**Kick-off: all-in-one servo operator for high-speed doors**

A firm that rents out storage halls with fast roller doors wants one unit that holds motor, gearing and drive electronics. Its doors are put up and taken down several times a year, and they live with dust, splashed water and hurried fitters. We plan 4,000 units a year at a works cost of no more than 450 euros.

**What it must do**
- Lift a 38 kg curtain by 4 m at about 1 m/s on a 114 mm roller, up to 60 cycles an hour.
- 750 W motor, 42 Nm rated output torque, single-phase 230 V.
- Hold the curtain when the power fails, with at least twice the torque needed.
- Let one person free the door with the firm's handle (M6 stud, 12 mm collar, 120 mm long) using 60 N at most, then wind it with their crank (10 mm hexagon, 16 mm outside). The motor must not start while the crank is in.
- IP54 for motor and electronics.

**What it must fit**
- Roller journal 25 mm with an 8 mm key, entering from either side.
- Door bracket on either side: 70 mm spigot, four M8 on an 85 mm circle. Some frames have a plate behind instead, with four M8 studs on 80 x 70 mm. Both end 55 mm above the roller's axis.
- Room: 140 mm along the roller, 500 mm high, 200 mm deep. Cables leave upward.
- 12 kg at most, since one fitter lifts it overhead.
- The existing wall box gives mains, a serial link and a stop loop. An electrician must reach the terminals with most of the electronics still covered.
- Failed electronics are exchanged at the door with hand tools.

**What we can do**

We build door drives. We have no gear-cutting or gear-grinding machines. Electronics and mechanics are built in separate halls, so each hall must hand over something it has tested.

---

**What the curtain asks of the motor**

The curtain pulls 38 x 9.81 = 373 N on a 57 mm radius, so the roller needs 21 Nm. For 1 m/s it turns at about 167 rpm. A 750 W motor at 2,500 rpm gives 2.86 Nm, and 15:1 brings it to that speed.

The brief's 42 Nm collides with its own power figure. 42 Nm at 167 rpm is 733 W, so the gearing would have to be 98% efficient. A ratio of 20:1 gives the torque but only 0.75 m/s. I keep the speed, because the curtain needs just half the 42 Nm, and I report the shortfall.

**Turning the corner within 140 mm**

An in-line planetary gearmotor would lie along the roller. The motor with its brake is already 159 mm long from its mounting face, so it fails before any gears are added. The motor must stand at right angles to the roller, and upright, since the depth is only 200 mm.

A two-stage bevel reducer wastes less power, but at 94% it still gives only 40 Nm, and it needs a second gear pair and a set mesh. At 450 euros a single worm stage wins. The bracket's face is that of reducer size 050, with 50 mm centres, for which gear makers sell matched sets. We buy worm and bronze rim together: module 2.5, two starts, thirty teeth.

At an assumed 82% efficiency the output is 2.86 x 15 x 0.82 = 35 Nm rated, and 70 Nm at twice the motor current. At peak the wheel's 37.5 mm radius puts 70 / 0.0375 = 1.9 kN along the worm. A 6303 at its lower end takes this both ways, and a 6006 guides the top. Two 6008 carry the hollow hub.

**Doors of either hand**

The hub is bored 25 mm right through and is 92 mm long, flush with a spigot on each side. The case carries one output face and its bearing cover the other, both with the Ø70 spigot and M8 on Ø85. The threads are 12 mm deep in the case but only 8 mm in the cover, so the fitter's screws must suit the shallower side. The rear plate gets four holes and the front four open slots, on 80 x 70 mm.

**Where the electronics go**

The drive is 274 mm high, 110 mm wide and, without what stands on its back, 71 mm deep. Beside the 110 mm motor flange it would make 181 mm along the roller. On top it would pass 500 mm standing and 200 mm lying. In front of the motor it fits, above the reducer.

It is a unit of its own. Two screws hold its feet to the motor flange, two more come from behind through the motor's rear shield, and two M12 plugs join it to the motor. Its lower corners are clipped so that a key reaches the foot screws. The electronics hall can therefore close and test it alone, and a fitter who can reach behind the unit can exchange it at the door.

The front is split into two covers. The upper, short one has four screws and bares the cable terminals. The long one stays shut over all but the boards' upper ends.

**Holding a worm that runs backwards**

The lead angle is atan(15.7 / 78.5) = 11.3°, too steep to lock. One start on the same wheel would come nearer to locking, but at 30:1 and half the speed. So a brake holds the door. On the roller it would need 21 Nm. On the motor shaft the curtain asks 21 / 15 = 1.4 Nm.

Four springs press with 320 N on a disc with two linings at a mean radius of 22.5 mm. With friction of 0.35 that holds 320 x 2 x 0.0225 x 0.35 = 5 Nm. A 24 V coil releases it.

For hand release, a steel yoke lifts the armature by two ears, 17.5 mm from its pivot at the point of contact. The springs then press with 335 N, and the yoke's return spring adds up to 1.7 Nm. The handle's end is 61 + 120 = 181 mm from the pivot: (335 x 0.0175 + 1.7) / 0.181 = 42 N, before friction. A hand 30 mm further in needs 50 N.

The motor shaft ends in a 10 mm hexagon under a tube for the crank. The crank's socket pushes a switch aside before it meets the hexagon, and that opens the stop loop.

**Motor straight into worm**

The motor's Ø19 keyed end plugs into the worm, and an Ø80 spigot centres the two. A coupling would eat into the 60 mm of height left and add joints that can loosen. The stator is shrunk into an aluminium body. The front bearing is fixed, while the rear one floats under a wave washer, so the shaft can grow with heat.

**Heat, braking and water**

Each closing gives back at most 373 x 4 = 1,490 J. Sixty an hour make 25 W on average, against a resistor rated at 100 W. It sits outside the sealed housing, on its back, under a vented shroud. The power module loses about 12 W into a milled pad of the finned housing, so there is no fan.

Housing and covers meet on a 3 mm foam cord in a channel, which the covers' tongues squeeze by 1 mm. O-rings close the ends of the motor's body, and a lip seal closes the lower end of its shaft. A rubber band closes the brake.

**Tools that 4,000 a year can pay for**

Case, bearing cover, two flanges, rear shield and drive housing are die-cast in A380, then machined only at seats, faces, grooves, holes and threads. Milled from solid, the case alone would start as a 4 kg block (144 x 122 x 89 mm). The motor body is cut from an extrusion. The covers and the encoder's cap are moulded in PC-ABS V0. Sheet metal parts are laser-cut or punched, and some are bent, with no dies of their own. Hub and shaft are turned from C45.

**Cables**

Mains and link enter through two M16 glands on top, with an M12 between them for an origin switch. One cable takes phases, thermistor and earth to the motor. The other serves encoder, brake and crank switch. None crosses a moving joint.

**Putting it together and opening it again**

The wheel on its hub goes into the case from the side, then the cover with a picked shim that leaves 0.1 mm of end float. The worm is screwed down through the wheel's throat: its lower collar is Ø19.5 and the throat's radius is 10 mm, so it passes with 0.25 mm to spare. Input flange and oil follow. The finished motor drops in on its key, then come the drive, the plugs and the shroud. In service, the crank plug is pulled and three thumb screws free the shroud, which slides off to the rear.

**Check against the brief**

- Room: met. 124 mm over the thumb screws, 440 mm over the glands, 181 mm deep.
- Mass: about 10 kg of 12 kg by estimate, to be weighed.
- Curtain and speed: met. 21 Nm asked of 35 Nm, at 0.995 m/s.
- 750 W, 230 V: met.
- 42 Nm rated: missed. 35 Nm continuous, 70 Nm for short times. The efficiency is to be tested. Will the buyer take 35 Nm, or a motor of 733 / 0.82 = 894 W?
- Duty: met for the resistor, 25 W of 100 W. Motor and power module temperatures are to be tested.
- Holding: met by calculation, 5 Nm against 2 x 1.4 = 2.8 Nm.
- Hand release: 42 to 50 N calculated, to be tested with friction. The handle ends 105 mm beyond the right thumb screw, where the room leaves 16 mm if the roller is on the left. Is that space free? If not, the handle must enter from another side.
- Start lock: met. The switch's roller sits 4 mm above the hexagon, and the relay it drops cuts the gates' supply.
- Crank: missed, since one hand must hold the brake's handle up while the other winds. That leaves none for the ladder, 4 m up, so a latch must hold the yoke, but only while the crank is in. How slowly the shorted motor lets the curtain sink is to be tested. Drawing the crank out takes 84 mm above the tube's top at 416 mm, so its arm passes 500 mm; the buyer must confirm that headroom.
- Journal, brackets and rear plate: met. The flange on the reducer overhangs the plate behind, but only from 62 mm above the roller's axis. Refitting several times a year wears M8 threads in bare aluminium, so they need steel inserts, which aren't in the model yet.
- Terminals, separate testing: met.
- Wall box: met if its serial link is RS485, which the buyer must confirm.
- Exchange at the door: missed. It takes about 100 mm free behind the unit, for the shroud and two screws, and the room leaves 19 mm. Against a wall the whole unit must come off first. The drive must come off forwards, with hooks for its upper screws, longer plug cables and a shroud that is held by the motor and leaves room to lift the drive off its hooks.
- IP54: to be tested.
- Cost: not costed. The worm stage, bought gear set, castings and die-free sheet parts serve it, but parts, tools and labour must be added up against 450 euros before release.

Some weak spots remain. The brake alone holds the door. If it or the gearing fails, 38 kg can fall on someone, so the roller's far end needs a catch that trips above 167 rpm; its size and cost have to be worked out. Play in the release yoke costs an estimated half degree of extra swing, which its stop hole allows. Some cover screws sit close to the covers' edges, with less than 2 mm of plastic between counterbore and foam strip, so they need a torque driver.

**A curtain that can still fall**

The model that follows lacks the catch, the latch, the thread inserts and the forward exchange. Catch and latch hold up its release, and so does the exchange, since it changes two castings.

design.py (build123d, millimetres) builds the pieces and their assembly, and ends with product, the parts list, where each made piece names the folder of its shop programs. Its other words: bodies: what moves as one, the first standing still; joins: how the copies of a body hold; joints: a tree, each at 0 in the pose drawn; flexible: thin and springy; stops: copies that meet at the end of a range; couples: gears, screws, belts and cables; followers: pushed along until they touch; springs: their two ends; cables: drawn only; order: each copy with the way it comes from, and how far; show: about six seconds of the product at work; stands: false if it is held, hung or bolted down; mounted: what a wall, door or bench holds; part_of: the larger machine; yearly: how many are made in a year; spec: the ratings, loads, sizes and flows of such a product; drives: what moves each axis; tools: tool points with their payload. Part 1 of 4:

FILE: design.py
"""All-in-one 750 W servo operator for high-speed doors: worm reducer, servo motor with brake and encoder, and drive."""

import math
from functools import cache

from build123d import *


# ---------------------------------------------------------------- standards
PITCH = {3: 0.5, 4: 0.7, 5: 0.8, 6: 1.0, 8: 1.25, 12: 1.5, 16: 1.5}
TAP_DRILL = {3: 2.5, 4: 3.3, 5: 4.2, 6: 5.0, 8: 6.8, 12: 10.5, 16: 14.5}
CLEARANCE = {3: 3.4, 4: 4.5, 5: 5.5, 6: 6.6}
CAP_HEAD = {3: (5.5, 2.5), 4: (7, 3), 5: (8.5, 4), 6: (10, 5)}  # ISO 4762: head, key
BUTTON_HEAD = {3: (5.7, 1.65, 2), 4: (7.6, 2.2, 2.5)}  # ISO 7380: head, height, key
DRILL_POINT = 140
SIDES = (1, -1)
DRAFT, STOCK, LEAD_IN = 1.5, 0.5, 0.5  # die castings: draft, machining stock; chamfer of seats
# The small inside radii of castings and mouldings are left sharp
B6008, B6006, B6303 = (40, 68, 15, 49.2), (30, 55, 13, 38.2), (17, 47, 14, 26.5)  # bore, outside, width, inner ring
B6204, B6202, RACEWAY = (20, 47, 14, 28.6), (15, 35, 11, 21.4), 0.4
OUTPUT_SEAL, INPUT_SEAL, MOTOR_SEAL = (40, 62, 8), (30, 47, 7), (20, 30, 5)
K5, N7, SHRINK, STATOR_SHRINK = 0.01, 0.02, 0.03, 0.08  # interference of bearings on shafts and in bores, of the rotor and of the stator
OUTPUT_SEAT, MOTOR_SEAT = B6008[1], B6204[1] - N7
CORD, CORD_GROOVE, CORD_DEPTH = 2, 2.65, 1.5  # O-rings and their grooves

# ---------------------------------------------------------------- axes
OUTPUT_Z, CENTRES = 60, 50
MODULE, STARTS, TEETH, PRESSURE_ANGLE, BACKLASH = 2.5, 2, 30, 20, 0.15  # DIN 3976 worm, by its axial section
RATIO, AXIAL_PITCH, FLANK_SLOPE = TEETH / STARTS, math.pi * MODULE, math.tan(math.radians(PRESSURE_ANGLE))
LEAD, WHEEL_R, DEDENDUM = STARTS * AXIAL_PITCH, TEETH * MODULE / 2, 1.2 * MODULE
WORM_R = CENTRES - WHEEL_R
MOTOR_TORQUE, MOTOR_RPM, OVERLOAD, EFFICIENCY, ROLLER_D = 2.86, 2500, 2, 0.82, 114

# ---------------------------------------------------------------- gear case, about the output axis
CASE_X, CASE_Z, CASE_FRONT, CASE_REAR = 42.5, 60, -60, 84  # over the corner pads
PAD_PROUD, PAD_LIFT, PAD_SIZE, PAD_CHAMFER = 2.5, 1.5, 30, 2
RAIL_X, RAIL_Z = CASE_X - PAD_PROUD, CASE_Z - PAD_LIFT
RAIL_FRONT, RAIL_REAR = CASE_FRONT + PAD_PROUD, CASE_REAR - PAD_PROUD
WEB_X, BAR, FRONT_BAR = 23, 7, 5
FRONT_FLOOR, REAR_FLOOR, CROSS_WALL, RIB_FLOOR = -31, 65, 3, 30
FIN_PITCH, FIN_ROOT, FIN_FRONT, FIN_REAR, FIN_Z, FIN_CHAMFER = 10, 2.9, -56.5, 80.5, 56.5, 5
SIDE_FINS, SIDE_FIN_X, TIE_RIB = (-20, 20, 30, 40, 50, 60), 36, 8.5
CROSS_BAR_Z, CROSS_BAR_Y, CROSS_BAR, NECK_RIB_X = 44.5, 83, 3.8, 15
MIDDLE_FIN_TOP, INNER_FIN_TOP, OUTER_FIN_GAP = 6.5, 13, 13  # in the rear channel
RAIL_RECESS, RAIL_FLOOR, RAIL_SWELL_R, RAIL_DENT = (27, 37.5, -27, 27), -55, 58, (27.5, 32.5, -3, 3)  # in each front rail; the cover's seat swells into the left one
FOOT_X, FOOT_Z, FOOT_HOLE, FLOOR_SLOT_Y = 35, 40, 8.5, -40  # size 050 feet: Ø8.5 on 80 x 70
CORNER_POCKET, CORNER_POCKET_DEPTH, FOOT_LAND = (28, 39, 45, 56.5), 4.5, 16
DRUM_R, CHAMBER_X = 45, 20
FRONT_BOSS_X, FRONT_BOSS_Y, FRONT_BOSS_D = -5, -49.5, 17
PLUG_Z, PLUG_Y, PLUG_BOSS_D, PLUG_M = 23, 76, 19, 12
PLUG_L, PLUG_RING = 12, (12.2, 15.9, 2)  # DIN 908 and DIN 7603 C; it closes 0.15 l of synthetic oil in
FACE_X, SPIGOT_X, SPIGOT_D, FACE_PCD, FACE_M = 43.5, 46, 70, 85, 8  # size 050 output face: Ø70 h8, M8 on Ø85
LOBE_R, LOBE_W, VALLEY_R, LOBE_WALL, LOBE_POCKET_R = 50, 13, 41.3, 2.8, 37.3
DIMPLE, DIMPLE_DEPTH = ((36.2, 7.5), (40.3, 11), (37.5, 28)), 5  # radius, and angle from a tapped lobe
BEARING_X = 21.5  # inner faces of the output bearings
SHOULDER_X = BEARING_X + B6008[2]
SHIM, END_FLOAT = (55, 67.9, 0.5), 0.1  # DIN 988, picked from 0.2 to 0.8 thick to leave the hub this float
COVER_X, COVER_R, COVER_PILOT_D, COVER_PILOT, COVER_PCD = 32, 53, 84, 7, 96
INPUT_Z, INPUT_SCREW = 62, 24  # seat of the input flange; its screws
UPPER_BEARING_Z, LOWER_BEARING_Z, CASE_BOTTOM = 40, -50, -59.5
BORE_CLIP, WORM_CLIP, SHAFT_CLIP = (49.5, 42, 1.75), (20.4, 16.2, 1), (15.4, 11.5, 1)  # DIN 472 47, DIN 471 17 and 12: mean outside, inside, thick
SUPPORT_RING = (17.1, 24, 1.5)  # DIN 988 S
INPUT_CORE = (4.6, 47)
CASE_TAPS = {"cover": 9.5, "input": 12, "face": 12}  # thread depths
BARREL = [(27, CASE_BOTTOM), (27.6, -34), (22.5, -29), (22.5, 27), (31.5, 36), (31, INPUT_Z + STOCK)]
CHAMBER_CORE = [(41.7, -COVER_X - STOCK), (41, CHAMBER_X), (33.6, CHAMBER_X), (33.3, SHOULDER_X - STOCK), (30.7, SHOULDER_X - STOCK), (30.5, SPIGOT_X + STOCK)]
RELIEF_AT, RELIEF, RELIEF_FLOOR = (38.3, 13.5), (3.6, 7), 29.5  # cored beside the tapped lobes
UPPER_CORE = [(18, 0), (18.7, 28), (24.2, 33.5), (24.4, UPPER_BEARING_Z + STOCK), (26.7, UPPER_BEARING_Z + STOCK), (27.1, INPUT_Z + STOCK)]
LOWER_CORE = [(23.1, CASE_BOTTOM), (22.7, LOWER_BEARING_Z + B6303[2] - STOCK), (20.8, LOWER_BEARING_Z + B6303[2] - STOCK), (20.7, -32), (18.7, -29.5), (18, 0)]
PLATE_W, PLATE_L, PLATE_T = 40, 28, 0.8  # rating plate

# ---------------------------------------------------------------- bearing cover, outward from its seat
COVER_T, COVER_TAP = 4, 8
COVER_FACE, COVER_TOP, COVER_SHOULDER, COVER_INNER = FACE_X - COVER_X, SPIGOT_X - COVER_X, SHOULDER_X + SHIM[2] + END_FLOAT - COVER_X, BEARING_X - COVER_X
COVER_GROOVE = -4.6

# ---------------------------------------------------------------- worm, wheel and hub
RIM_D, RIM_W, RIM_BORE, RIM_PCD, RIM_SCREWS = 81, 20, 48, 58, 6
HUB_BORE, HUB_KEY, HUB_KEY_TO, HUB_FLANGE_D, HUB_FLANGE = 25, 8, 15.8, 67, 6  # Ø25 H8 with DIN 6885 keyway, 28.3 across
HUB_STEPS = [(B6008[0] + K5, -SPIGOT_X, -BEARING_X), (RIM_BORE - 0.02, -BEARING_X, RIM_W / 2), (HUB_FLANGE_D, RIM_W / 2, RIM_W / 2 + HUB_FLANGE),
             (RIM_BORE, RIM_W / 2 + HUB_FLANGE, BEARING_X), (B6008[0] + K5, BEARING_X, SPIGOT_X)]
WORM_HALF, WORM_NECK, WORM_COLLAR, WORM_TOP, WORM_END, WORM_BORE_END = 18, 18, 19.5, 77, -53.5, 43  # the lower collar passes the wheel's throat
WORM_TURN = -90  # the worm's keyway faces the wheel
DRIVE_END, DRIVE_KEY, DRIVE_KEY_TO = 19, (6, 22), 12.3  # Ø19 with a DIN 6885 key 6 x 6
WORM_KEYWAY, WORM_RELIEF = 29, 5
WORM_SHOULDER = LOWER_BEARING_Z + B6303[2]
LOWER_SEAT, UPPER_SEAT = B6303[0] + K5, B6006[0] + K5
WORM_LOWER = [(LOWER_SEAT / 2 - LEAD_IN, WORM_END), (LOWER_SEAT / 2, WORM_END + LEAD_IN), (LOWER_SEAT / 2, WORM_SHOULDER + SUPPORT_RING[2]), (WORM_COLLAR / 2, WORM_SHOULDER + SUPPORT_RING[2])]
WORM_MIDDLE = [(WORM_COLLAR / 2, -31), (WORM_NECK / 2, -29), (WORM_NECK / 2, -WORM_HALF), (WORM_R + MODULE - 1, -WORM_HALF), (WORM_R + MODULE, 1 - WORM_HALF), (WORM_R + MODULE, WORM_HALF),
               (WORM_NECK / 2, WORM_HALF), (WORM_NECK / 2, 32), (WORM_R + MODULE, 32), (17.5, 34.5)]
WORM_UPPER = [(17.5, UPPER_BEARING_Z), (UPPER_SEAT / 2, UPPER_BEARING_Z), (UPPER_SEAT / 2, WORM_TOP - 2), (UPPER_SEAT / 2 - 0.8, WORM_TOP)]
GROOVE_ROOT = AXIAL_PITCH / 2 - 2 * DEDENDUM * FLANK_SLOPE

# ---------------------------------------------------------------- input flange, up from its seat
FLANGE_W, FLANGE_CORNER, FLANGE_EDGE, FLANGE_WALL = 110, 4, 0.6, 3.5
NECK_R, NECK_H, NECK_BLEND, INPUT_H = 42.5, 9.5, 5, 20
INPUT_FLOOR, INPUT_PILOT, INPUT_GROOVE, INPUT_SEAL_Z = 6, 8.8, -5.6, -1.5
MOTOR_PILOT_D, MOTOR_PILOT = 80, 3
MOTOR_SCREWS = [(sx * 46, sy * 37.5) for sx in SIDES for sy in SIDES]

# ---------------------------------------------------------------- motor, up from its mounting face
MOTOR_Z = OUTPUT_Z + INPUT_Z + INPUT_H
MOTOR_FLANGE_T, MOTOR_EDGE, MOTOR_W, MOTOR_FLAT, FLUTE_R = 10, 0.8, 86, 53, 46.6
RIB_GROOVES, RIB_GROOVE_W, RIB_GROOVE_DEPTH = (10.5, 14.5, 18.5, 22.5), 2, 2
BODY_L, BODY_BORE, BODY_STEP, BODY_PILOT, TIE = 100, 74, 73, 3, 30
STACK_Z, STACK_L, STATOR_BORE, WINDING_HEAD, SLOTS = 30, 64, 42, 10, 12
ROTOR_D, ROTOR_BORE, MAGNET_T, POLES = 40.8, 24, 3, 10
BODY_RING, BODY_GROOVE = (75, 1.5), (75, 79, 1.15)  # an O-ring under each end of the body, and its groove
FRONT_BEARING_Z, SHIELD_T, WAVE_GAP = 4, 12, 1
SHIELD_Z = MOTOR_FLANGE_T + BODY_L
REAR_BEARING_Z = SHIELD_Z - BODY_PILOT
TIE_SINK = (7.5, 4)
MOTOR_CABLE, OUTLET_SCREWS, OUTLET_T, OUTLET_AXIS, OUTLET_NOSE, OUTLET_SPIGOT, MOTOR_EARTH_X = 7, 25, 3, 6.5, 16, 8.5, -25.5  # on the rear shield's front
NOTCH_X, NOTCH_Y = 51.2, -43  # the flange's front corners make way for the drive's rails

# ---------------------------------------------------------------- brake and encoder, on the motor's heights
# The springs press with 320 N and hold 5 Nm. The armature covers both poles: the warm coil pulls 700 N across a new gap, 450 N across 0.4.
BRAKE_D, ARMATURE_D, BRAKE_PCD, BRAKE_OPENING, BRAKE_BORE = 76, 75, 65, 27, 21
PLATE_THICK, DISC_T, DISC_D, ARMATURE_T, AIR_GAP, MAGNET_H = 3, 6.2, 55, 4.8, 0.3, 23
BRAKE_Z = SHIELD_Z + SHIELD_T
DISC_Z = BRAKE_Z + PLATE_THICK
ARMATURE_Z = DISC_Z + DISC_T
MAGNET_Z = ARMATURE_Z + ARMATURE_T + AIR_GAP
ENCODER_Z = MAGNET_Z + MAGNET_H
SPACER_SEAT, SPACER_HOLE, SPACER_BORE, SPACER_EDGE, BRAKE_SINK = 6, 7.5, 4.2, 0.3, (8, 8)
SPACER_DOWEL, SPACER_HEAD, SPACER_GRIP, SEAT_RUN_ON = 2.5, 5, 5, 1  # its dowel centres the magnet on the shield; its head keeps armature and springs on the magnet
SPACER_STEPS = [(SPACER_SEAT - 0.04, -PLATE_THICK - SPACER_DOWEL, 0), (9, 0, SPACER_HEAD), (SPACER_HOLE - 0.2, SPACER_HEAD, MAGNET_Z - DISC_Z),
                (SPACER_SEAT + 0.03, MAGNET_Z - DISC_Z, MAGNET_Z - DISC_Z + SPACER_GRIP)]
SPRING_PIN, PIN_DEPTH = (3, 12), 7
BAND_Z, BAND_H, BAND_T, BAND_GRIP = BRAKE_Z, 18, 1.2, 0.15
COIL_IN, COIL_OUT, COIL_DEPTH, COIL_LEAD = 38, 55, 15, (0, -22.5)
SPRING_D, SPRING_WIRE, SPRING_COILS, SPRING_FREE, SPRING_POCKET, SPRING_PCD = 7.2, 1.2, 8, 22.8, (7.5, 16), 65.5
BRAKE_HUB_AF, BRAKE_HUB_L, BRAKE_KEY, BRAKE_KEY_TO, TAIL_D = 22, 11, (4, 8), 7.8, 12
BRAKE_HUB_Z = BRAKE_Z + 1
EAR_W, EAR_Y = 7, 43
PIVOT_X, PIVOT_Y, PIVOT_Z, PIVOT_D, PIVOT_L, PIVOT_SEAT = -14, 33.5, 11, 5.5, 10, 7  # DIN 923 M4 shoulder screws, in the magnet body
YOKE_T, YOKE_Y, YOKE_X, YOKE_HALF, YOKE_FINGER, YOKE_PLAY, YOKE_SWING = 3, 40, 58, 9, 6, 1, 4.4  # the play under the ears outlasts the lining's wear
STOP_HOLE, SOCKET_HOLE = 5, 8.75  # the yoke rests on a pin
RETURN_ARM, RETURN_COILS, RETURN_FREE, RETURN_FITTED, RETURN_POCKET = 22, 10, 27.5, 21.5, 3  # a spring under its tail turns it back with 1.3 to 1.7 Nm
RETURN_AT, RETURN_Z = (PIVOT_X - RETURN_ARM, YOKE_Y + YOKE_T / 2), BRAKE_Z - RETURN_POCKET
ENCODER_D, ENCODER_H, ENCODER_PCD, ENCODER_SLEEVE, TETHER_H, TETHER_T = 38, 20, 46, 16, 3, 0.3
COLLAR_R, SET_SCREW_Z = 11, ENCODER_H + 3.5
SWITCH_BODY, SWITCH_HOLES, SWITCH_Y, SWITCH_Z, BRACKET_T = (6.4, 10.2, 19.8), 9.5, 21, 54, 1.5  # subminiature switch, DIN 41635 B
CAP_R, CAP_H, CAP_WALL, CAP_FLANGE_D, CAP_PCD = 29, 68, 2, 72, 66
CAP_FLANGE_T, CAP_SEAL, CAP_REBATE = 3, (54, 60, 1.5), 1
CRANK_D, TUBE_BORE, TUBE_D, TUBE_TOP = 16, 18, 21, 115  # the cap's tube leads the hand crank down from the shroud's lid
FEEDBACK_CABLE, GROMMET_ANGLE, GROMMET_Z, GROMMET_IN = 5.5, 210, 6, 25
SHAFT_END, SHAFT_TOP, CRANK_AF, CRANK_L, CENTRE_DEPTH = -38, 202, 10, 12, 2.4
DRIVE_KEY_Z, BRAKE_KEY_Z = -19, BRAKE_HUB_Z + BRAKE_HUB_L / 2
SHAFT_STEPS = [(DRIVE_END - 0.02, SHAFT_END, -4), (B6204[0] + K5, -4, FRONT_BEARING_Z + B6204[2]), (26, FRONT_BEARING_Z + B6204[2], STACK_Z), (ROTOR_BORE + SHRINK, STACK_Z, STACK_Z + STACK_L),
               (20, STACK_Z + STACK_L, REAR_BEARING_Z), (B6202[0] + K5, REAR_BEARING_Z, BRAKE_HUB_Z), (TAIL_D - 0.02, BRAKE_HUB_Z, SHAFT_TOP)]

# ---------------------------------------------------------------- drive, up from its lower end
DRIVE_Z, DRIVE_H, DRIVE_X, CLIP, END_DRAFT = 143, 274, 55, 21, 0.75
BACK_Y, FLOOR_Y, FOOT_Y, RAIL_Y, RAIL_IN = -5, -8, -12, 6.7, 51.5
HOUSING_WALL, HOUSING_TOP, DEEP_DRAFT = 4.2, 6, 1
SEAM = [(-59.5, -5), (-59.5, 25), (-17.5, 49), (-17.5, 180), (-59.5, 203.5), (-59.5, 232), (-42, 261), (-42, DRIVE_H + 5)]
SEAM_GAP = 0.5
SEAL_INSET, CHANNEL, TONGUE, GASKET = 2.25, (1.7, 3.3), (1, 1.3), (1.5, 3)  # width, depth: the covers' tongue squeezes the gasket in its channel by 1
COVER_SPLIT, SPLIT_GAP, COVER_WALL, COVER_SEAT = 217, 0.3, 2.8, 2.5
SPLIT_RIM, SPLIT_STRIP, SPLIT_REBATE, SPLIT_RIB = 1.3, 3, 2, 2  # a foam strip behind the rims, where the covers meet
RIDGE_Y, FACET_SLOPE, CHEEK_SLOPE, CREASE_LOW, CREASE_HIGH, COVER_BEVEL = -76, 1 / 15, 0.4, 35.5, 45, 1.3
GROOVE_Y, GROOVE_PITCH, GROOVES, GROOVE_W, GROOVE_DEPTH, GROOVE_SPAN = -61.5, 4, 14, 2, 0.6, (28, 256)
LABEL, EAR_PAD_Y = (-59.5, -23.5, 82, 146), -47.5
END_GROOVE_PITCH, END_GROOVES = 10, 7
LONG_SCREWS = [(s * x, h) for x, h in ((30, 8), (48, 140), (48, 210.5)) for s in SIDES]
SHORT_SCREWS = [(s * 48, h) for h in (223.5, 266.5) for s in SIDES]
POST_Y, POST_D, POST_TAP, SINK_D, BOSS_D = -63, 6, 9, 7.4, 11.6
FRONT_SEAL = (3.1, 6, 0.5)  # sealing washers under the covers' screws
RAIL_SLOTS, RAIL_SLOT = (23, 83), (8, 22)
THUMB_Y, THUMB_H, THUMB_HEAD = 0, (106.5, 232.5), (9.5, 7)
BONDING_AT, BONDING_TAP = (-15, 264.5), 6  # M4 on the right side, for an outside earth strap
FOOT_SCREWS = [(s * 47.5, 4.5) for s in SIDES]
STAY_X, STAY_Y, STAY_H, STAY_EAR = 47.5, CENTRES - MOTOR_W / 2, MOTOR_Z + SHIELD_Z + SHIELD_T / 2 - DRIVE_Z, 6  # upper fixing, from behind through the rear shield's ears
STAY_SCREWS = [(s * STAY_X, STAY_H) for s in SIDES]
BACK_FINS, BACK_FIN_Y, BACK_FIN_FOOT = ((10, 104), (20, 104), (30, 104), (40, 240)), 3, 13  # x, upper end
GLAND_Y, GLANDS, GLAND_SEAT = -28.5, [(-26, 16), (0, 12), (26, 16)], DRIVE_H - 0.8
LARGE_CABLE, SMALL_CABLE = 7.5, 4.5
SOCKETS, SOCKET_M, SOCKET_SEAT, SOCKET_H = [(34, 258), (-34, 258)], 16, 1, 12  # motor and feedback: M12 connectors to IEC 61076-2
ELBOW_AXIS, ELBOW_L = 17, 28

# ---------------------------------------------------------------- electronics
BOARD_T, BOARD_Y, BOARD_H, BOARD_HOLE = 1.6, -19, 149, 3.2
POWER_BOARD, CONTROL_BOARD, STANDOFF_L = (-42, 42, -127, 100), (-42, 42, -7, 84), 30
FILTER_EARTH = (-37, 27)
POWER_SCREWS = [(-37, -122), (37, -122), FILTER_EARTH]
STANDOFFS = [(x, y) for x in (-37, 37) for y in (-2, 72)]
MODULE_AT, MODULE_BODY, MODULE_SEAT = (0, -102), (44.4, 22, 5.4), -10  # SDIP-25L
MODULE_NOTCHES, MODULE_NOTCH = [(19.75, -0.85), (-19.55, -0.85)], 3.5
MODULE_ROWS = 25.23
MODULE_SIGNAL_PINS = (0, 2.35, 5.95, 8.3, 10.65, 14.25, 16.6, 20.2, 22.55, 24.9, 28.5, 30.85, 34.45, 36.8, 39.15, 41.5)
MODULE_POWER_PINS = (0.25, 4.95, 9.65, 14.35, 20.85, 27.35, 32.05, 36.75, 41.45)
MODULE_LEADS = ((MODULE_SIGNAL_PINS, 1.1, -1), (MODULE_POWER_PINS, 1.5, 1))  # places, hole in the board, side
RESISTOR_H, RESISTOR_BODY, RESISTOR_END, RESISTOR_FEET, RESISTOR_SEAT = 201, (45, 90, 14), (8, 2), (32, 82), -4  # outside, on the housing's back
BUSH_AT, BUSH_D, BUSH_PITCH = (-14, 258), 10, 3.6  # its leads come in here
EARTH_STUDS, LUG_L, LUG_T, LUG_R, LOCK_WASHER = [(2, 256), (12, 256)], 16, 0.8, 2.2, (4.3, 8, 0.5)  # mains and motor
POWER_CORE, SIGNAL_CORE = 1.8, 1.2
MAINS_AT, SUPPLY_AT, POWER_RIBBON_AT, PHASES_AT = (-26, 92), (36, 92), (35.5, -28), (0, -69)  # terminals and sockets of the power board
RESISTOR_AT, THERMOSTAT_AT, THERMISTOR_AT = (-35, -80), (-36, -100), (36, -100)
CONTROL_RIBBON_AT, FEEDBACK_AT, SIGNALS_AT, CONTROL_SUPPLY_AT = (12, -1), (-37, 53), (18, 78.5), (36, 80.5)  # and of the control board
MAINS_PITCH, PLUG_PITCH, SMALL_PLUG_PITCH, SIGNAL_PITCH = 7.5, 7.62, 2.5, 3.5
INSULATOR_T = 0.5
CONTROL_Y = BOARD_Y - BOARD_T - STANDOFF_L
BOARD_BOSSES = [(x, y + BOARD_H) for x, y in POWER_SCREWS + STANDOFFS]
MODULE_HOLES = [(MODULE_AT[0] + x, MODULE_AT[1] + y + BOARD_H) for x, y in MODULE_NOTCHES]
RESISTOR_HOLES = [(s * RESISTOR_FEET[0] / 2, RESISTOR_H + s * RESISTOR_FEET[1] / 2) for s in SIDES]

# ---------------------------------------------------------------- shroud, about the motor axis and up from its lower edge
SHROUD_Z, SHROUD_H, SHROUD_HALF, SHROUD_FRONT, SHROUD_CHAMFER, SHROUD_T, SHROUD_CLIP = 242, 176.4, 55, -56, 9, 1.2, 4
VENT_D, VENT_L, VENT_PITCH, VENT_STEP, VENT_COLUMNS, VENT_ROWS, VENT_TOP, VENT_Y = 5, 12, 7.5, 11.5, 11, 8, 160.5, 1
WINDOW, WINDOW_AT, WINDOW_LINTEL = (16, 40), (-0.5, 61), 90
THUMB_SLOT = (5, 7)
LID_HALF, LID_RELIEF, LID_GAP, CRANK_HOLE = 43.5, 1.5, 0.3, 28
FLOOR_T, FLOOR_GAP, TAB_W, TAB_H, TAB_SCREW = 3, 0.5, 9, 19, 14
CORNER_R = (2 * SHROUD_HALF - SHROUD_CHAMFER) / math.sqrt(2)


# ================================================================ sketches and features
def polar(r, angle):
    return r * math.cos(math.radians(angle)), r * math.sin(math.radians(angle))


def circle_of(pcd, count, first=0):
    return [polar(pcd / 2, first + 360 * k / count) for k in range(count)]


def square_of(half, u=0, v=0):
    return [(u + a * half, v + b * half) for a, b in ((1, 1), (-1, 1), (-1, -1), (1, -1))]


def rect(u0, u1, v0, v1, radius=0):
    with BuildSketch() as shape:
        with Locations(((u0 + u1) / 2, (v0 + v1) / 2)):
            Rectangle(abs(u1 - u0), abs(v1 - v0))
        if radius:
            fillet(shape.vertices(), radius)
    return shape.sketch


def discs(d, spots=((0, 0),)):
    with BuildSketch() as shape:
        with Locations(*spots):
            Circle(d / 2)
    return shape.sketch


def outline(points, radius=0):
    area = sum(a[0] * b[1] - a[1] * b[0] for a, b in zip(points, [*points[1:], points[0]]))
    with BuildSketch() as shape:
        Polygon(points[0], *points[1:][::1 if area > 0 else -1], align=None)
        if radius:
            fillet(shape.vertices(), radius)
    return shape.sketch


def hexagon(across_flats):
    with BuildSketch() as shape:
        RegularPolygon(across_flats / 2, 6, major_radius=False)
    return shape.sketch


def slots(width, length, spots=((0, 0),), angle=90):
    with BuildSketch() as shape:
        with Locations(*spots):
            SlotOverall(length, width, rotation=angle)
    return shape.sketch


def sectors(r0, r1, count, rib, first=0):
    """Ring pockets between radial ribs."""
    with BuildSketch() as shape:
        Circle(r1)
        Circle(r0, mode=Mode.SUBTRACT)
        with PolarLocations((r0 + r1) / 2, count, first):
            Rectangle(r1 - r0 + 4, rib, mode=Mode.SUBTRACT)
    return shape.sketch


def prism(sketches, axis, start, end, draft=0, mode=Mode.ADD, both=False):
    """Extrudes sketches (y, z for x; x, z for y; x, y for z) from start to end, narrowing by draft; both: on the other side too."""
    plane, way = {"x": (Plane.YZ, 1), "y": (Plane.XZ, -1), "z": (Plane.XY, 1)}[axis]
    faces = [face for sketch in (sketches if isinstance(sketches, list) else [sketches]) for face in sketch.faces()]
    solids = [solid for face in faces for solid in extrude(face, abs(end - start), (0, 0, 1), taper=draft, mode=Mode.PRIVATE).solids()]
    ways = (way, -way) if both else (way,)
    add([plane.offset(w * start) * (solid if w * (end - start) > 0 else solid.mirror(Plane.XY)) for w in ways for solid in solids], mode=mode)


def pocket(sketches, axis, start, end, draft=0, both=False):
    prism(sketches, axis, start, end, draft, Mode.SUBTRACT, both)


def turned(profile, axis="z", spots=((0, 0),), mode=Mode.ADD, ring=False):
    """Revolves a profile of (radius, height) about lines along the axis; unless it is a ring, it closes on the axis."""
    points = list(profile) if ring else [(0, profile[0][1])] * (profile[0][0] > 0) + list(profile) + [(0, profile[-1][1])] * (profile[-1][0] > 0)
    solid = revolve(Plane.XZ * outline(points).face(), Axis.Z, mode=Mode.PRIVATE)
    places = [{"x": Plane.YZ.shift_origin((0, u, v)), "y": Plane.ZX.shift_origin((u, 0, v)), "z": Plane.XY.shift_origin((u, v, 0))}[axis] for u, v in spots]
    add([place * solid for place in places], mode=mode)


def bored(profile, axis="z", spots=((0, 0),)):
    turned(profile, axis, spots, Mode.SUBTRACT)


def turned_off(contour, free_end):
    """Removes the stock between a turned contour and the free end."""
    turned([*contour, (contour[-1][0], free_end), (contour[0][0], free_end)], mode=Mode.SUBTRACT, ring=True)


def grooved(r0, r1, z0, z1):
    turned([(r0, z0), (r1, z0), (r1, z1), (r0, z1)], mode=Mode.SUBTRACT, ring=True)


def drill_depth(size, depth):
    return round(depth + 1.5 * PITCH[size] + 0.15, 1)


def point_of(d):
    return d / 2 / math.tan(math.radians(DRILL_POINT / 2))


def tapped(size, depth, axis, spots, face, way, flat=False):
    """Blind threads from a face, with the tap drill's run-on and its point, unless it is a flat one."""
    core, bottom = TAP_DRILL[size], drill_depth(size, depth)
    bored([(r, face + way * z) for r, z in ((size / 2, 0), (size / 2, depth), (core / 2, depth), (core / 2, bottom), (0, bottom + point_of(core) * (not flat)))], axis, spots)


def drilled(d, depth, axis, spots, face, way):
    """Blind holes from a face, with the drill's point."""
    bored([(d / 2, face), (d / 2, face + way * depth), (0, face + way * (depth + point_of(d)))], axis, spots)


def cored(d, axis, spots, mouth, end):
    """Holes left by tapered core pins."""
    bored([(d / 2, mouth), (d / 2 - abs(end - mouth) * math.tan(math.radians(DRAFT)), end)], axis, spots)


def stepped(steps, edge=LEAD_IN):
    """The contour of a shaft from its (diameter, from, to) steps, with a chamfer at both ends and on the edge of each larger shoulder."""
    points = []
    for k, (d, z0, z1) in enumerate(steps):
        points += [(d / 2 - edge, z0), (d / 2, z0 + edge)] if k == 0 or steps[k - 1][0] < d - 2.5 else [(d / 2, z0)]
        points += [(d / 2, z1 - edge), (d / 2 - edge, z1)] if k == len(steps) - 1 or steps[k + 1][0] < d - 2.5 else [(d / 2, z1)]
    return points


def seat(d, mouth, end):
    """The contour of a bore from its chamfered mouth to its end."""
    return [(d / 2 + LEAD_IN, mouth), (d / 2, mouth + math.copysign(LEAD_IN, end - mouth)), (d / 2, end)]


def pilot(d, tip, root):
    """The contour of a spigot from its chamfered tip to its root."""
    return [(d / 2 - LEAD_IN, tip), (d / 2, tip + math.copysign(LEAD_IN, root - tip)), (d / 2, root)]


# ================================================================ reducer
FACE_HOLES = circle_of(FACE_PCD, 4, 45)
COVER_HOLES = circle_of(COVER_PCD, 8, 22.5)
FOOT_HOLES = [(sx * FOOT_X, sz * FOOT_Z) for sx in SIDES for sz in SIDES]
WORM_AXIS = [(0, CENTRES)]


def star(grow=0):
    """The eight-lobed outline of an output face."""
    tip = math.hypot(LOBE_R + grow, LOBE_W / 2 + grow * 0.7)
    half = math.degrees(math.atan2(LOBE_W / 2 + grow * 0.7, LOBE_R + grow))
    with BuildSketch() as shape:
        with BuildLine():
            for lobe in range(0, 360, 45):
                Line(polar(tip, lobe - half), polar(tip, lobe + half))
                ThreePointArc(polar(tip, lobe + half), polar(VALLEY_R + grow, lobe + 22.5), polar(tip, lobe + 45 - half))
        make_face()
    return shape.sketch


def lobe_pockets():
    with BuildSketch() as shape:
        with PolarLocations(LOBE_R - 7, 4):
            Rectangle(16, 22)
        add(star(-LOBE_WALL), mode=Mode.INTERSECT)
        Circle(LOBE_POCKET_R, mode=Mode.SUBTRACT)
    return shape.sketch


def dimples():
    """The tapered pins that core the face on both sides of its tapped lobes."""
    with BuildPart() as pair:
        for depth in (0, DIMPLE_DEPTH + STOCK):
            with BuildSketch(Plane.XY.offset(-depth)):
                add(outline([polar(r, a) for r, a in DIMPLE], 1))
                offset(amount=-0.01 - depth * math.tan(math.radians(2)))
        loft(ruled=True)
        mirror(about=Plane.XZ)
    with BuildPart() as pins:
        with PolarLocations(0, 4, 45):
            add(pair.part)
    return pins.part


def reliefs(grow=0):
    return [slots(RELIEF[0] + grow, RELIEF[1] + grow, [polar(RELIEF_AT[0], angle)], angle + 90) for lobe in range(45, 360, 90) for angle in (lobe - RELIEF_AT[1], lobe + RELIEF_AT[1])]


def rib_pockets(up):
    """Between the ribs of the top or the bottom, up to the worm's barrel"""
    def pocket_at(x0, x1):
        end = lambda x: min(CENTRES - math.sqrt((31 if up > 0 else 27) ** 2 - x ** 2), 25 if up > 0 else 31)
        return outline([(x0, FRONT_FLOOR + CROSS_WALL), (x1, FRONT_FLOOR + CROSS_WALL), (x1, end(x1)), (x0, end(x0))], 1.5)
    return [pocket_at(k * FIN_PITCH + 1, (k + 1) * FIN_PITCH - 1) for k in range(-2, 2)]


def foot_slot(side, v):
    """A foot's slot, open to the side, with draft."""
    r = FOOT_HOLE / 2
    flare = r + 10 * math.tan(math.radians(DRAFT))
    with BuildSketch() as shape:
        with BuildLine():
            ThreePointArc((side * FOOT_X, v + r), (side * (FOOT_X - r), v), (side * FOOT_X, v - r))
            Polyline((side * FOOT_X, v - r), (side * (FOOT_X + 10), v - flare), (side * (FOOT_X + 10), v + flare), (side * FOOT_X, v + r))
        make_face()
    return shape.sketch


def corner_pockets():
    """In the corner pads, outside the land round each foot."""
    with BuildSketch() as shape:
        add([rect(s * CORNER_POCKET[0], s * CORNER_POCKET[1], up * CORNER_POCKET[2], up * CORNER_POCKET[3]) for s in SIDES for up in SIDES])
        add(discs(FOOT_LAND, FOOT_HOLES), mode=Mode.SUBTRACT)
        offset(amount=-0.8, kind=Kind.INTERSECTION)
        offset(amount=0.8)
    return shape.sketch


def rail_recesses():
    x0, x1, z0, z1 = RAIL_RECESS
    with BuildPart() as recesses:
        prism([rect(s * x0, s * x1, z0, z1, 1) for s in SIDES], "y", RAIL_FRONT, RAIL_FLOOR, 3)
        pocket(discs(2 * RAIL_SWELL_R), "x", 0, -CASE_X)
        prism(rect(*RAIL_DENT, 0.5), "y", RAIL_FLOOR, RAIL_FLOOR + 1.5, 3)
    return recesses.part


@cache
def case_outside():
    """The gear case as cast, before its three cores."""
    inner_z, pad_z, gap = CASE_Z - BAR, CASE_Z - PAD_SIZE, FRONT_BOSS_D / 2 + 2
    front, rear = CASE_FRONT + BAR, CASE_REAR - BAR
    ends, fins = ((CASE_FRONT, 1), (CASE_REAR, -1)), [k * FIN_PITCH for k in range(-2, 3)]
    fin = lambda x, z0, z1: rect(x - FIN_ROOT / 2, x + FIN_ROOT / 2, z0, z1)
    with BuildPart() as case:
        # frame with eight corner pads
        pad = ((0, pad_z), (0, CASE_Z - PAD_CHAMFER), (PAD_CHAMFER, CASE_Z), (PAD_SIZE, CASE_Z), (PAD_SIZE, pad_z))
        prism(rect(RAIL_FRONT, RAIL_REAR, -RAIL_Z, RAIL_Z), "x", -RAIL_X, RAIL_X)
        prism([outline([(end + inward * a, up * z) for a, z in pad]) for end, inward in ends for up in SIDES], "x", -CASE_X, CASE_X)
        prism([rect(-CASE_X, CASE_X, end, end + inward * PAD_SIZE) for end, inward in ends], "z", pad_z, pad_z - PAD_PROUD, 45, both=True)
        pocket(rect(-WEB_X, WEB_X, CASE_FRONT - 1, CASE_REAR + 1), "z", RAIL_Z, CASE_Z + 1, both=True)
        prism(rect(-WEB_X + 1.5, WEB_X - 1.5, FRONT_FLOOR, CENTRES - 20), "z", RAIL_Z, CASE_Z)
        # front and rear channels with their webs and fins
        for face, floor, tip in ((CASE_FRONT, FRONT_FLOOR, FIN_FRONT), (CASE_REAR, REAR_FLOOR, FIN_REAR)):
            pocket(rect(-WEB_X - 0.2, WEB_X + 0.2, -70, 70), "y", face, floor, DEEP_DRAFT)
            prism([rect(s * fins[-1], s * (WEB_X + 3), -FIN_Z + 1, FIN_Z - 1) for s in SIDES], "y", floor, tip - math.copysign(2, tip), DRAFT)
        front_spans = lambda x: ((-FIN_Z, -gap), (gap, FIN_Z)) if abs(x - FRONT_BOSS_X) < gap else ((-FIN_Z, FIN_Z),)
        inner_spans = lambda x: ((-CROSS_BAR_Z, INNER_FIN_TOP if x else MIDDLE_FIN_TOP), (PLUG_Z + PLUG_BOSS_D / 2 + 2, CROSS_BAR_Z))
        rear_spans = lambda x: ((-FIN_Z, -OUTER_FIN_GAP / 2), (OUTER_FIN_GAP / 2, CROSS_BAR_Z)) if abs(x) > FIN_PITCH else inner_spans(x)
        prism([fin(x, *span) for x in fins for span in front_spans(x)], "y", FRONT_FLOOR, FIN_FRONT, DRAFT)
        prism([fin(x, *span) for x in fins for span in rear_spans(x)], "y", REAR_FLOOR, FIN_REAR, DRAFT)
        fin_corner = ((FIN_FRONT - 1, FIN_Z - FIN_CHAMFER - 1), (FIN_FRONT + FIN_CHAMFER + 1, FIN_Z + 1), (FIN_FRONT - 1, FIN_Z + 1))
        pocket([outline([(y, up * z) for y, z in fin_corner]) for up in SIDES], "x", -1.5 * FIN_PITCH, 1.5 * FIN_PITCH)
        prism([rect(-WEB_X - 3, WEB_X + 3, up * CROSS_BAR_Z - CROSS_BAR / 2, up * CROSS_BAR_Z + CROSS_BAR / 2) for up in SIDES], "y", REAR_FLOOR, CROSS_BAR_Y, DRAFT)
        prism([fin(s * NECK_RIB_X, CROSS_BAR_Z, RAIL_Z - 0.5) for s in SIDES], "y", REAR_FLOOR, CROSS_BAR_Y, DRAFT)
        for up in SIDES:
            pocket(rib_pockets(up), "z", up * CASE_Z, up * RIB_FLOOR, DRAFT)
        # side pockets with their fins and ribs, and the feet
        half = [(front, inner_z), (front, pad_z), (RAIL_FRONT + FRONT_BAR, pad_z - 1.5)], [(RAIL_REAR - BAR, pad_z - PAD_PROUD), (rear, pad_z), (rear, inner_z)]
        pocket(outline(half[0] + [(y, -z) for y, z in half[0][::-1] + half[1][::-1]] + half[1], 1.5), "x", CASE_X, WEB_X, DRAFT, both=True)
        side_spans = lambda y: [(up * (FACE_PCD / 2 - 9), up * (inner_z + 2)) for up in SIDES] if abs(y - VALLEY_R) < 3 else [(-inner_z - 2, inner_z + 2)]
        for floor, tip, places in ((WEB_X, SIDE_FIN_X, SIDE_FINS), (-WEB_X, 1 - COVER_X, [y for y in SIDE_FINS if abs(y - COVER_R) > 5])):
            prism([rect(y - 1.2, y + 1.2, *span) for y in places for span in side_spans(y)], "x", floor, tip, DRAFT)
        pocket([foot_slot(s, up * FOOT_Z) for s in SIDES for up in SIDES], "y", CASE_FRONT, front + 1)
        pocket([foot_slot(s, FLOOR_SLOT_Y) for s in SIDES], "z", -CASE_Z, 1 - inner_z)
        for end, inward in ends:
            pocket(corner_pockets(), "y", end, end + inward * CORNER_POCKET_DEPTH, 3)
        prism([rect(-TIE_RIB / 2, TIE_RIB / 2, -inner_z - 2, inner_z + 2), rect(front - 2, -DRUM_R / 2, -TIE_RIB / 2, TIE_RIB / 2)], "x", WEB_X, SIDE_FIN_X + 0.5, DRAFT)
        # wheel drum, worm barrel and their bosses
        turned([(DRUM_R, -WEB_X), (DRUM_R, WEB_X), (DRUM_R - 3, WEB_X + 2)], "x")
        turned(BARREL, "z", WORM_AXIS)
        turned([(0, UPPER_BEARING_Z + 2), (5.8, UPPER_BEARING_Z + 6), (5.5, INPUT_Z + STOCK)], "z", square_of(INPUT_SCREW, 0, CENTRES))
        cored(INPUT_CORE[0], "z", square_of(INPUT_SCREW, 0, CENTRES), INPUT_Z + STOCK, INPUT_CORE[1])
        prism(discs(FRONT_BOSS_D + 0.6, [(FRONT_BOSS_X, 0)]), "y", 3 - DRUM_R, FRONT_BOSS_Y, 3)
        prism(discs(PLUG_BOSS_D + 0.6, [(0, PLUG_Z)]), "y", REAR_FLOOR, PLUG_Y + STOCK, DRAFT)
        # output face
        prism(star(0.5), "x", WEB_X, FACE_X + STOCK, DRAFT)
        turned([(SPIGOT_D / 2 + STOCK, FACE_X), (SPIGOT_D / 2 + 0.3, SPIGOT_X + STOCK)], "x")
        pocket(lobe_pockets(), "x", FACE_X + STOCK, WEB_X + 4, DRAFT)
        pocket(rect(LOBE_R - 5, LOBE_R + 3, -4, 4), "x", FACE_X + STOCK, SIDE_FIN_X + 1, 3)
        add(Plane.YZ.offset(FACE_X + STOCK) * dimples(), mode=Mode.SUBTRACT)
        cored(6.2, "x", FACE_HOLES, FACE_X + STOCK, WEB_X + 0.5)
        # seat of the bearing cover
        prism(discs(2 * COVER_R + 1.5), "x", -WEB_X, -COVER_X - STOCK, DRAFT)
        prism([rect(-15.5, 15.5, -inner_z - 2, inner_z + 2), rect(front - 2, 0, -20, 20)], "x", -WEB_X, 0.2 - COVER_X, DRAFT)
        bored([(COVER_R + 1.2, -COVER_X - STOCK), (COVER_R + 1.5, -CASE_X)], "x")
        pocket(sectors(DRUM_R - 0.2, COVER_R - 2.6, 8, 11, 22.5), "x", -COVER_X - STOCK, -WEB_X - 1, 3)
        cored(4.6, "x", COVER_HOLES, -COVER_X - STOCK, -WEB_X + 1)
        add(rail_recesses(), mode=Mode.SUBTRACT)
    return case.part


def core_tongue():
    """The upper core runs on straight toward the wheel, so that no feather edge stands between it and the chamber"""
    with BuildPart() as tongue:
        turned([(23.7, 22), (24, 34)], "z", WORM_AXIS)
        prism(rect(-CENTRES, CENTRES, 0, CENTRES - 16.7), "z", 34, 22, DRAFT, Mode.INTERSECT)
    return tongue.part

@cache
def case_casting():
    with BuildPart() as case:
        add(case_outside())
        bored(CHAMBER_CORE, "x")
        pocket(reliefs(), "x", CHAMBER_X, RELIEF_FLOOR, 2)
        bored(UPPER_CORE, "z", WORM_AXIS)
        add(core_tongue(), mode=Mode.SUBTRACT)
        bored(LOWER_CORE, "z", WORM_AXIS)
    return case.part


@cache
def make_gear_case():
    with BuildPart() as case:
        add(case_casting())
        # output axis: cover seat, bearing seat, seal bore, face and spigot
        bored([(COVER_R + 1, -COVER_X - 1), (COVER_R + 1, -COVER_X), *seat(COVER_PILOT_D, -COVER_X, COVER_PILOT + 1 - COVER_X)], "x")
        bored([*seat(OUTPUT_SEAT, CHAMBER_X, SHOULDER_X), *seat(OUTPUT_SEAL[1], SPIGOT_X, SHOULDER_X)[::-1]], "x")
        turned([(25, SPIGOT_X + 1), (25, SPIGOT_X), *pilot(SPIGOT_D, SPIGOT_X, FACE_X), (CASE_Z, FACE_X), (CASE_Z, SPIGOT_X + 1)], "x", mode=Mode.SUBTRACT, ring=True)
        tapped(FACE_M, CASE_TAPS["face"], "x", FACE_HOLES, FACE_X, -1)
        tapped(6, CASE_TAPS["cover"], "x", COVER_HOLES, -COVER_X, 1)
        # worm axis: flange seat, both bearing seats and the circlip's groove
        bored([(45, INPUT_Z + 1), (45, INPUT_Z), *seat(B6006[1], INPUT_Z, UPPER_BEARING_Z)], "z", WORM_AXIS)
        bored([(B6303[1] / 2 + LEAD_IN + 1, CASE_BOTTOM - 1), *seat(B6303[1], CASE_BOTTOM, WORM_SHOULDER)], "z", WORM_AXIS)
        pocket(discs(BORE_CLIP[0], WORM_AXIS), "z", LOWER_BEARING_Z, LOWER_BEARING_Z - BORE_CLIP[2] - 0.1)
        tapped(6, CASE_TAPS["input"], "z", square_of(INPUT_SCREW, 0, CENTRES), INPUT_Z, -1)
        # rear feet and oil plug
        pocket(discs(FOOT_HOLE, FOOT_HOLES), "y", CASE_REAR, CASE_REAR - BAR - 1)
        bored([(PLUG_BOSS_D / 2 + 0.5, CASE_REAR), (PLUG_BOSS_D / 2 + 0.5, PLUG_Y), (PLUG_M / 2, PLUG_Y), (PLUG_M / 2, CENTRES + 12)], "y", [(0, PLUG_Z)])
    return case.part


@cache
def make_rating_plate():
    with BuildPart() as plate:
        prism(rect(-PLATE_W / 2, PLATE_W / 2, -PLATE_L / 2, PLATE_L / 2, 2), "z", 0, PLATE_T)
    return plate.part


COVER_INSIDE = [(B6008[1] / 2 - 1, COVER_INNER), (COVER_PILOT_D / 2 - 4, COVER_INNER), (COVER_PILOT_D / 2 - 4, -COVER_PILOT), *pilot(COVER_PILOT_D - 0.04, -COVER_PILOT, 0), (COVER_R + 1, 0)]
COVER_BORE = [*seat(OUTPUT_SEAT, COVER_INNER, COVER_SHOULDER), (OUTPUT_SEAL[1] / 2, COVER_SHOULDER), (OUTPUT_SEAL[1] / 2, COVER_TOP)]
COVER_OUTSIDE = [(OUTPUT_SEAL[1] / 2 - 1.5, COVER_TOP), *pilot(SPIGOT_D, COVER_TOP, COVER_FACE), (COVER_R, COVER_FACE)]


@cache
def cover_casting():
    with BuildPart() as cover:
        turned([(38.8, COVER_INNER - STOCK), (39, -COVER_PILOT - STOCK), (42.3, -COVER_PILOT - STOCK), (42.5, -STOCK), (COVER_R, -STOCK), (COVER_R - 0.15, COVER_T)])
        prism(star(0.2), "z", COVER_T, COVER_FACE + STOCK, DRAFT)
        turned([(SPIGOT_D / 2 + STOCK, COVER_FACE), (SPIGOT_D / 2 + 0.3, COVER_TOP + STOCK)])
        pocket(lobe_pockets(), "z", COVER_FACE + STOCK, COVER_T - 1, 3)
        pocket(reliefs(), "z", COVER_FACE + STOCK, COVER_T - 1.5, 2)
        cored(6.2, "z", FACE_HOLES, COVER_FACE + STOCK, 2)
        bored([(33.7, COVER_INNER - STOCK), (33.3, COVER_SHOULDER - STOCK), (30.7, COVER_SHOULDER - STOCK), (30.4, COVER_TOP + STOCK)])
    return cover.part


@cache
def make_bearing_cover():
    with BuildPart() as cover:
        add(cover_casting())
        turned_off(COVER_INSIDE, COVER_INNER - 2)
        turned_off(COVER_OUTSIDE, COVER_TOP + 2)
        bored(COVER_BORE)
        bored(seat(OUTPUT_SEAL[1], COVER_TOP, COVER_TOP - 1))
        grooved(COVER_PILOT_D / 2 - CORD_DEPTH, COVER_R, COVER_GROOVE, COVER_GROOVE + CORD_GROOVE)
        pocket(discs(CLEARANCE[6], COVER_HOLES), "z", 0, COVER_T)
        tapped(FACE_M, COVER_TAP, "z", FACE_HOLES, COVER_FACE, -1, flat=True)
    return cover.part


FLANGE_REACH = FLANGE_W / math.sqrt(2)
INPUT_UNDER = [(B6006[1] / 2 - 7, -INPUT_PILOT), *pilot(B6006[1] - 0.04, -INPUT_PILOT, 0), (NECK_R + 1, 0)]
INPUT_RECESS = [*seat(MOTOR_PILOT_D, INPUT_H, INPUT_H - MOTOR_PILOT - 1), (MOTOR_PILOT_D / 2 - 1.5, INPUT_H - MOTOR_PILOT - 1)]
INPUT_BORE = [*seat(INPUT_SEAL[1], INPUT_FLOOR, INPUT_SEAL_Z), (INPUT_SEAL[1] / 2 - 2.5, INPUT_SEAL_Z)]


def flange_plate():
    return rect(-FLANGE_W / 2, FLANGE_W / 2, -FLANGE_W / 2, FLANGE_W / 2, FLANGE_CORNER)


def flange_pockets(bosses):
    """What is cored out of a square flange, round its pilot and its screws' bosses."""
    inner = FLANGE_W / 2 - FLANGE_WALL
    with BuildSketch() as shape:
        add(rect(-inner, inner, -inner, inner, 2))
        Circle(MOTOR_PILOT_D / 2 + FLANGE_WALL, mode=Mode.SUBTRACT)
        Rectangle(FLANGE_W, 3, mode=Mode.SUBTRACT)
        Rectangle(3, FLANGE_W, mode=Mode.SUBTRACT)
        add(slots(10.5, 22, [(x + math.copysign(5.75, x), y) for x, y in MOTOR_SCREWS], 0), mode=Mode.SUBTRACT)
        for boss in bosses:
            add(boss, mode=Mode.SUBTRACT)
    return shape.sketch


@cache
def input_casting():
    with BuildPart() as flange:
        prism(flange_plate(), "z", INPUT_H + STOCK, NECK_H, DEEP_DRAFT)
        with BuildSketch(Plane.XZ) as neck:
            with BuildLine():
                Polyline((NECK_R + NECK_BLEND, NECK_H), (0, NECK_H), (0, -INPUT_PILOT - STOCK), (27.8, -INPUT_PILOT - STOCK), (28.1, -STOCK), (NECK_R - 0.2, -STOCK), (NECK_R, NECK_H - NECK_BLEND))
                RadiusArc((NECK_R, NECK_H - NECK_BLEND), (NECK_R + NECK_BLEND, NECK_H), NECK_BLEND + 0.2)
            make_face()
        revolve(neck.sketch, Axis.Z)
        bored([(39.7, INPUT_H + STOCK), (39.3, INPUT_FLOOR), (23.2, INPUT_FLOOR), (22.9, INPUT_SEAL_Z + STOCK), (21.8, INPUT_SEAL_Z + STOCK), (21.5, -INPUT_PILOT - STOCK)])
        pocket(flange_pockets([]), "z", INPUT_H + STOCK, NECK_H + FLANGE_WALL, 2)
        cored(4.6, "z", MOTOR_SCREWS, INPUT_H + STOCK, NECK_H)
    return flange.part


@cache
def make_input_flange():
    with BuildPart() as flange:
        add(input_casting())
        turned_off(INPUT_UNDER, -INPUT_PILOT - 2)
        bored([(FLANGE_REACH, INPUT_H + 1), (FLANGE_REACH, INPUT_H), *INPUT_RECESS])
        chamfer(flange.faces().sort_by(Axis.Z)[-1].outer_wire().edges(), FLANGE_EDGE)
        bored(INPUT_BORE[:-1])
        grooved(B6006[1] / 2 - CORD_DEPTH, NECK_R, INPUT_GROOVE, INPUT_GROOVE + CORD_GROOVE)
        pocket(discs(CLEARANCE[6], square_of(INPUT_SCREW)), "z", 0, INPUT_FLOOR)
        pocket(discs(6, MOTOR_SCREWS), "z", NECK_H, INPUT_H)
    return flange.part


@cache
def make_worm():
    """Two starts, right-hand, case-hardened and ground."""
    root, outer = WORM_R - DEDENDUM, WORM_R + MODULE + 0.5
    mouth = GROOVE_ROOT / 2 + (outer - root) * FLANK_SLOPE
    with BuildPart() as groove:
        with BuildLine() as path:
            Helix(LEAD, LEAD / 2, WORM_R)
        sweep(Plane.XZ * outline([(root, -GROOVE_ROOT / 2), (outer, -mouth), (outer, mouth), (root, GROOVE_ROOT / 2)]).face(), path.line, is_frenet=True)
    with BuildPart() as worm:
        turned(WORM_LOWER + WORM_MIDDLE + WORM_UPPER)
        for start in range(STARTS):
            for half_turn in range(-3, 3):
                add(Location((0, 0, half_turn * LEAD / 2), (0, 0, 180 * half_turn + 360 * start / STARTS)) * groove.part, mode=Mode.SUBTRACT, clean=False)
        grooved(WORM_CLIP[1] / 2, WORM_R, LOWER_BEARING_Z - WORM_CLIP[2] - 0.1, LOWER_BEARING_Z)
        bored(seat(DRIVE_END, WORM_TOP, WORM_BORE_END))
        grooved(DRIVE_END / 2 - 1, DRIVE_KEY_TO + 0.2, WORM_TOP - WORM_KEYWAY - WORM_RELIEF, WORM_TOP - WORM_KEYWAY)  # the broach runs out here
        pocket(rect(0, DRIVE_KEY_TO, -DRIVE_KEY[0] / 2, DRIVE_KEY[0] / 2), "z", WORM_TOP, WORM_TOP - WORM_KEYWAY)
    return worm.part


def gap_floor(z):
    """The radius of the wheel's root, at z off its middle plane."""
    return CENTRES - math.sqrt((WORM_R + DEDENDUM) ** 2 - z ** 2)


def flank_point(r, z, side):
    """The farthest that the worm's thread reaches round the wheel at radius r, as the two roll together."""
    reach = math.acos(gap_floor(z) / r)

    def angle(roll):
        inward = CENTRES - r * math.cos(roll)
        flank = LEAD * math.atan2(z, inward) / math.tau + side * (AXIAL_PITCH / 4 + BACKLASH / 2 - (math.hypot(inward, z) - WORM_R) * FLANK_SLOPE)
        return side * math.degrees(roll + (flank - r * math.sin(roll)) / WHEEL_R)

    return polar(r, side * max(angle(reach * k / 40) for k in range(-40, 41)))


def tooth_gap():
    with BuildPart() as gap:
        for z in [(RIM_W / 2 + 0.5) * k / 3 for k in range(-3, 4)]:
            radii = [gap_floor(z) + (RIM_D / 2 + 0.5 - gap_floor(z)) * (k / 8) ** 1.5 for k in range(9)]
            flanks = [[flank_point(r, z, side) for r in radii] for side in SIDES]
            with BuildSketch(Plane.XY.offset(z)):
                with BuildLine():
                    Spline(*flanks[1])
                    Line(flanks[1][-1], flanks[0][-1])
                    Spline(*flanks[0][::-1])
                    Line(flanks[0][0], flanks[1][0])
                make_face()
        loft()
    return gap.part


@cache
def make_wheel_rim():
    """Throated, so that each tooth lies on the worm along a line."""
    gap = tooth_gap()
    with BuildPart() as rim:
        turned(stepped([(RIM_D, -RIM_W / 2, RIM_W / 2)], 1))
        Torus(CENTRES, WORM_R - MODULE, mode=Mode.SUBTRACT)
        bored(seat(RIM_BORE, -RIM_W / 2, 0) + seat(RIM_BORE, RIM_W / 2, 0)[1::-1])
        pocket(discs(CLEARANCE[5], circle_of(RIM_PCD, RIM_SCREWS)), "z", -RIM_W / 2, RIM_W / 2)
        with PolarLocations(0, TEETH, 180 / TEETH):
            add(gap, mode=Mode.SUBTRACT)
    return rim.part


@cache
def make_output_hub():
    with BuildPart() as hub:
        turned(stepped(HUB_STEPS, 1))
        bored([(HUB_BORE / 2 + 1, -SPIGOT_X), (HUB_BORE / 2, 1 - SPIGOT_X), (HUB_BORE / 2, SPIGOT_X - 1), (HUB_BORE / 2 + 1, SPIGOT_X)])
        pocket(rect(0, HUB_KEY_TO, -HUB_KEY / 2, HUB_KEY / 2), "z", -SPIGOT_X, SPIGOT_X)
        pocket(discs(5, circle_of(RIM_PCD, RIM_SCREWS)), "z", RIM_W / 2, RIM_W / 2 + HUB_FLANGE)
    return hub.part


# ================================================================ motor
HUB_TOP = FRONT_BEARING_Z + B6204[2]
MOTOR_UNDER = [(MOTOR_SEAL[1] / 2 - 1.5, -MOTOR_PILOT), *pilot(MOTOR_PILOT_D - 0.04, -MOTOR_PILOT, 0), (FLANGE_REACH, 0)]
MOTOR_UPPER = [(BODY_BORE / 2 - 5, MOTOR_FLANGE_T + BODY_PILOT), *pilot(BODY_STEP - 0.04, MOTOR_FLANGE_T + BODY_PILOT, MOTOR_FLANGE_T), (FLANGE_REACH, MOTOR_FLANGE_T)]
MOTOR_BORE = [*seat(MOTOR_SEAT, HUB_TOP, FRONT_BEARING_Z), (20, FRONT_BEARING_Z)]
MOTOR_SEAL_BORE = seat(MOTOR_SEAL[1], -MOTOR_PILOT, FRONT_BEARING_Z)
FLANGE_FOOT_HOLES = [(x, DRIVE_Z + h - MOTOR_Z) for x, h in FOOT_SCREWS]
FOOT_TAP, STAY_TAP, BRAKE_TAP, OUTLET_TAP, OUTLET_DEPTH, EARTH_TAP = 10.2, 11.2, 12, 6, 10, 8
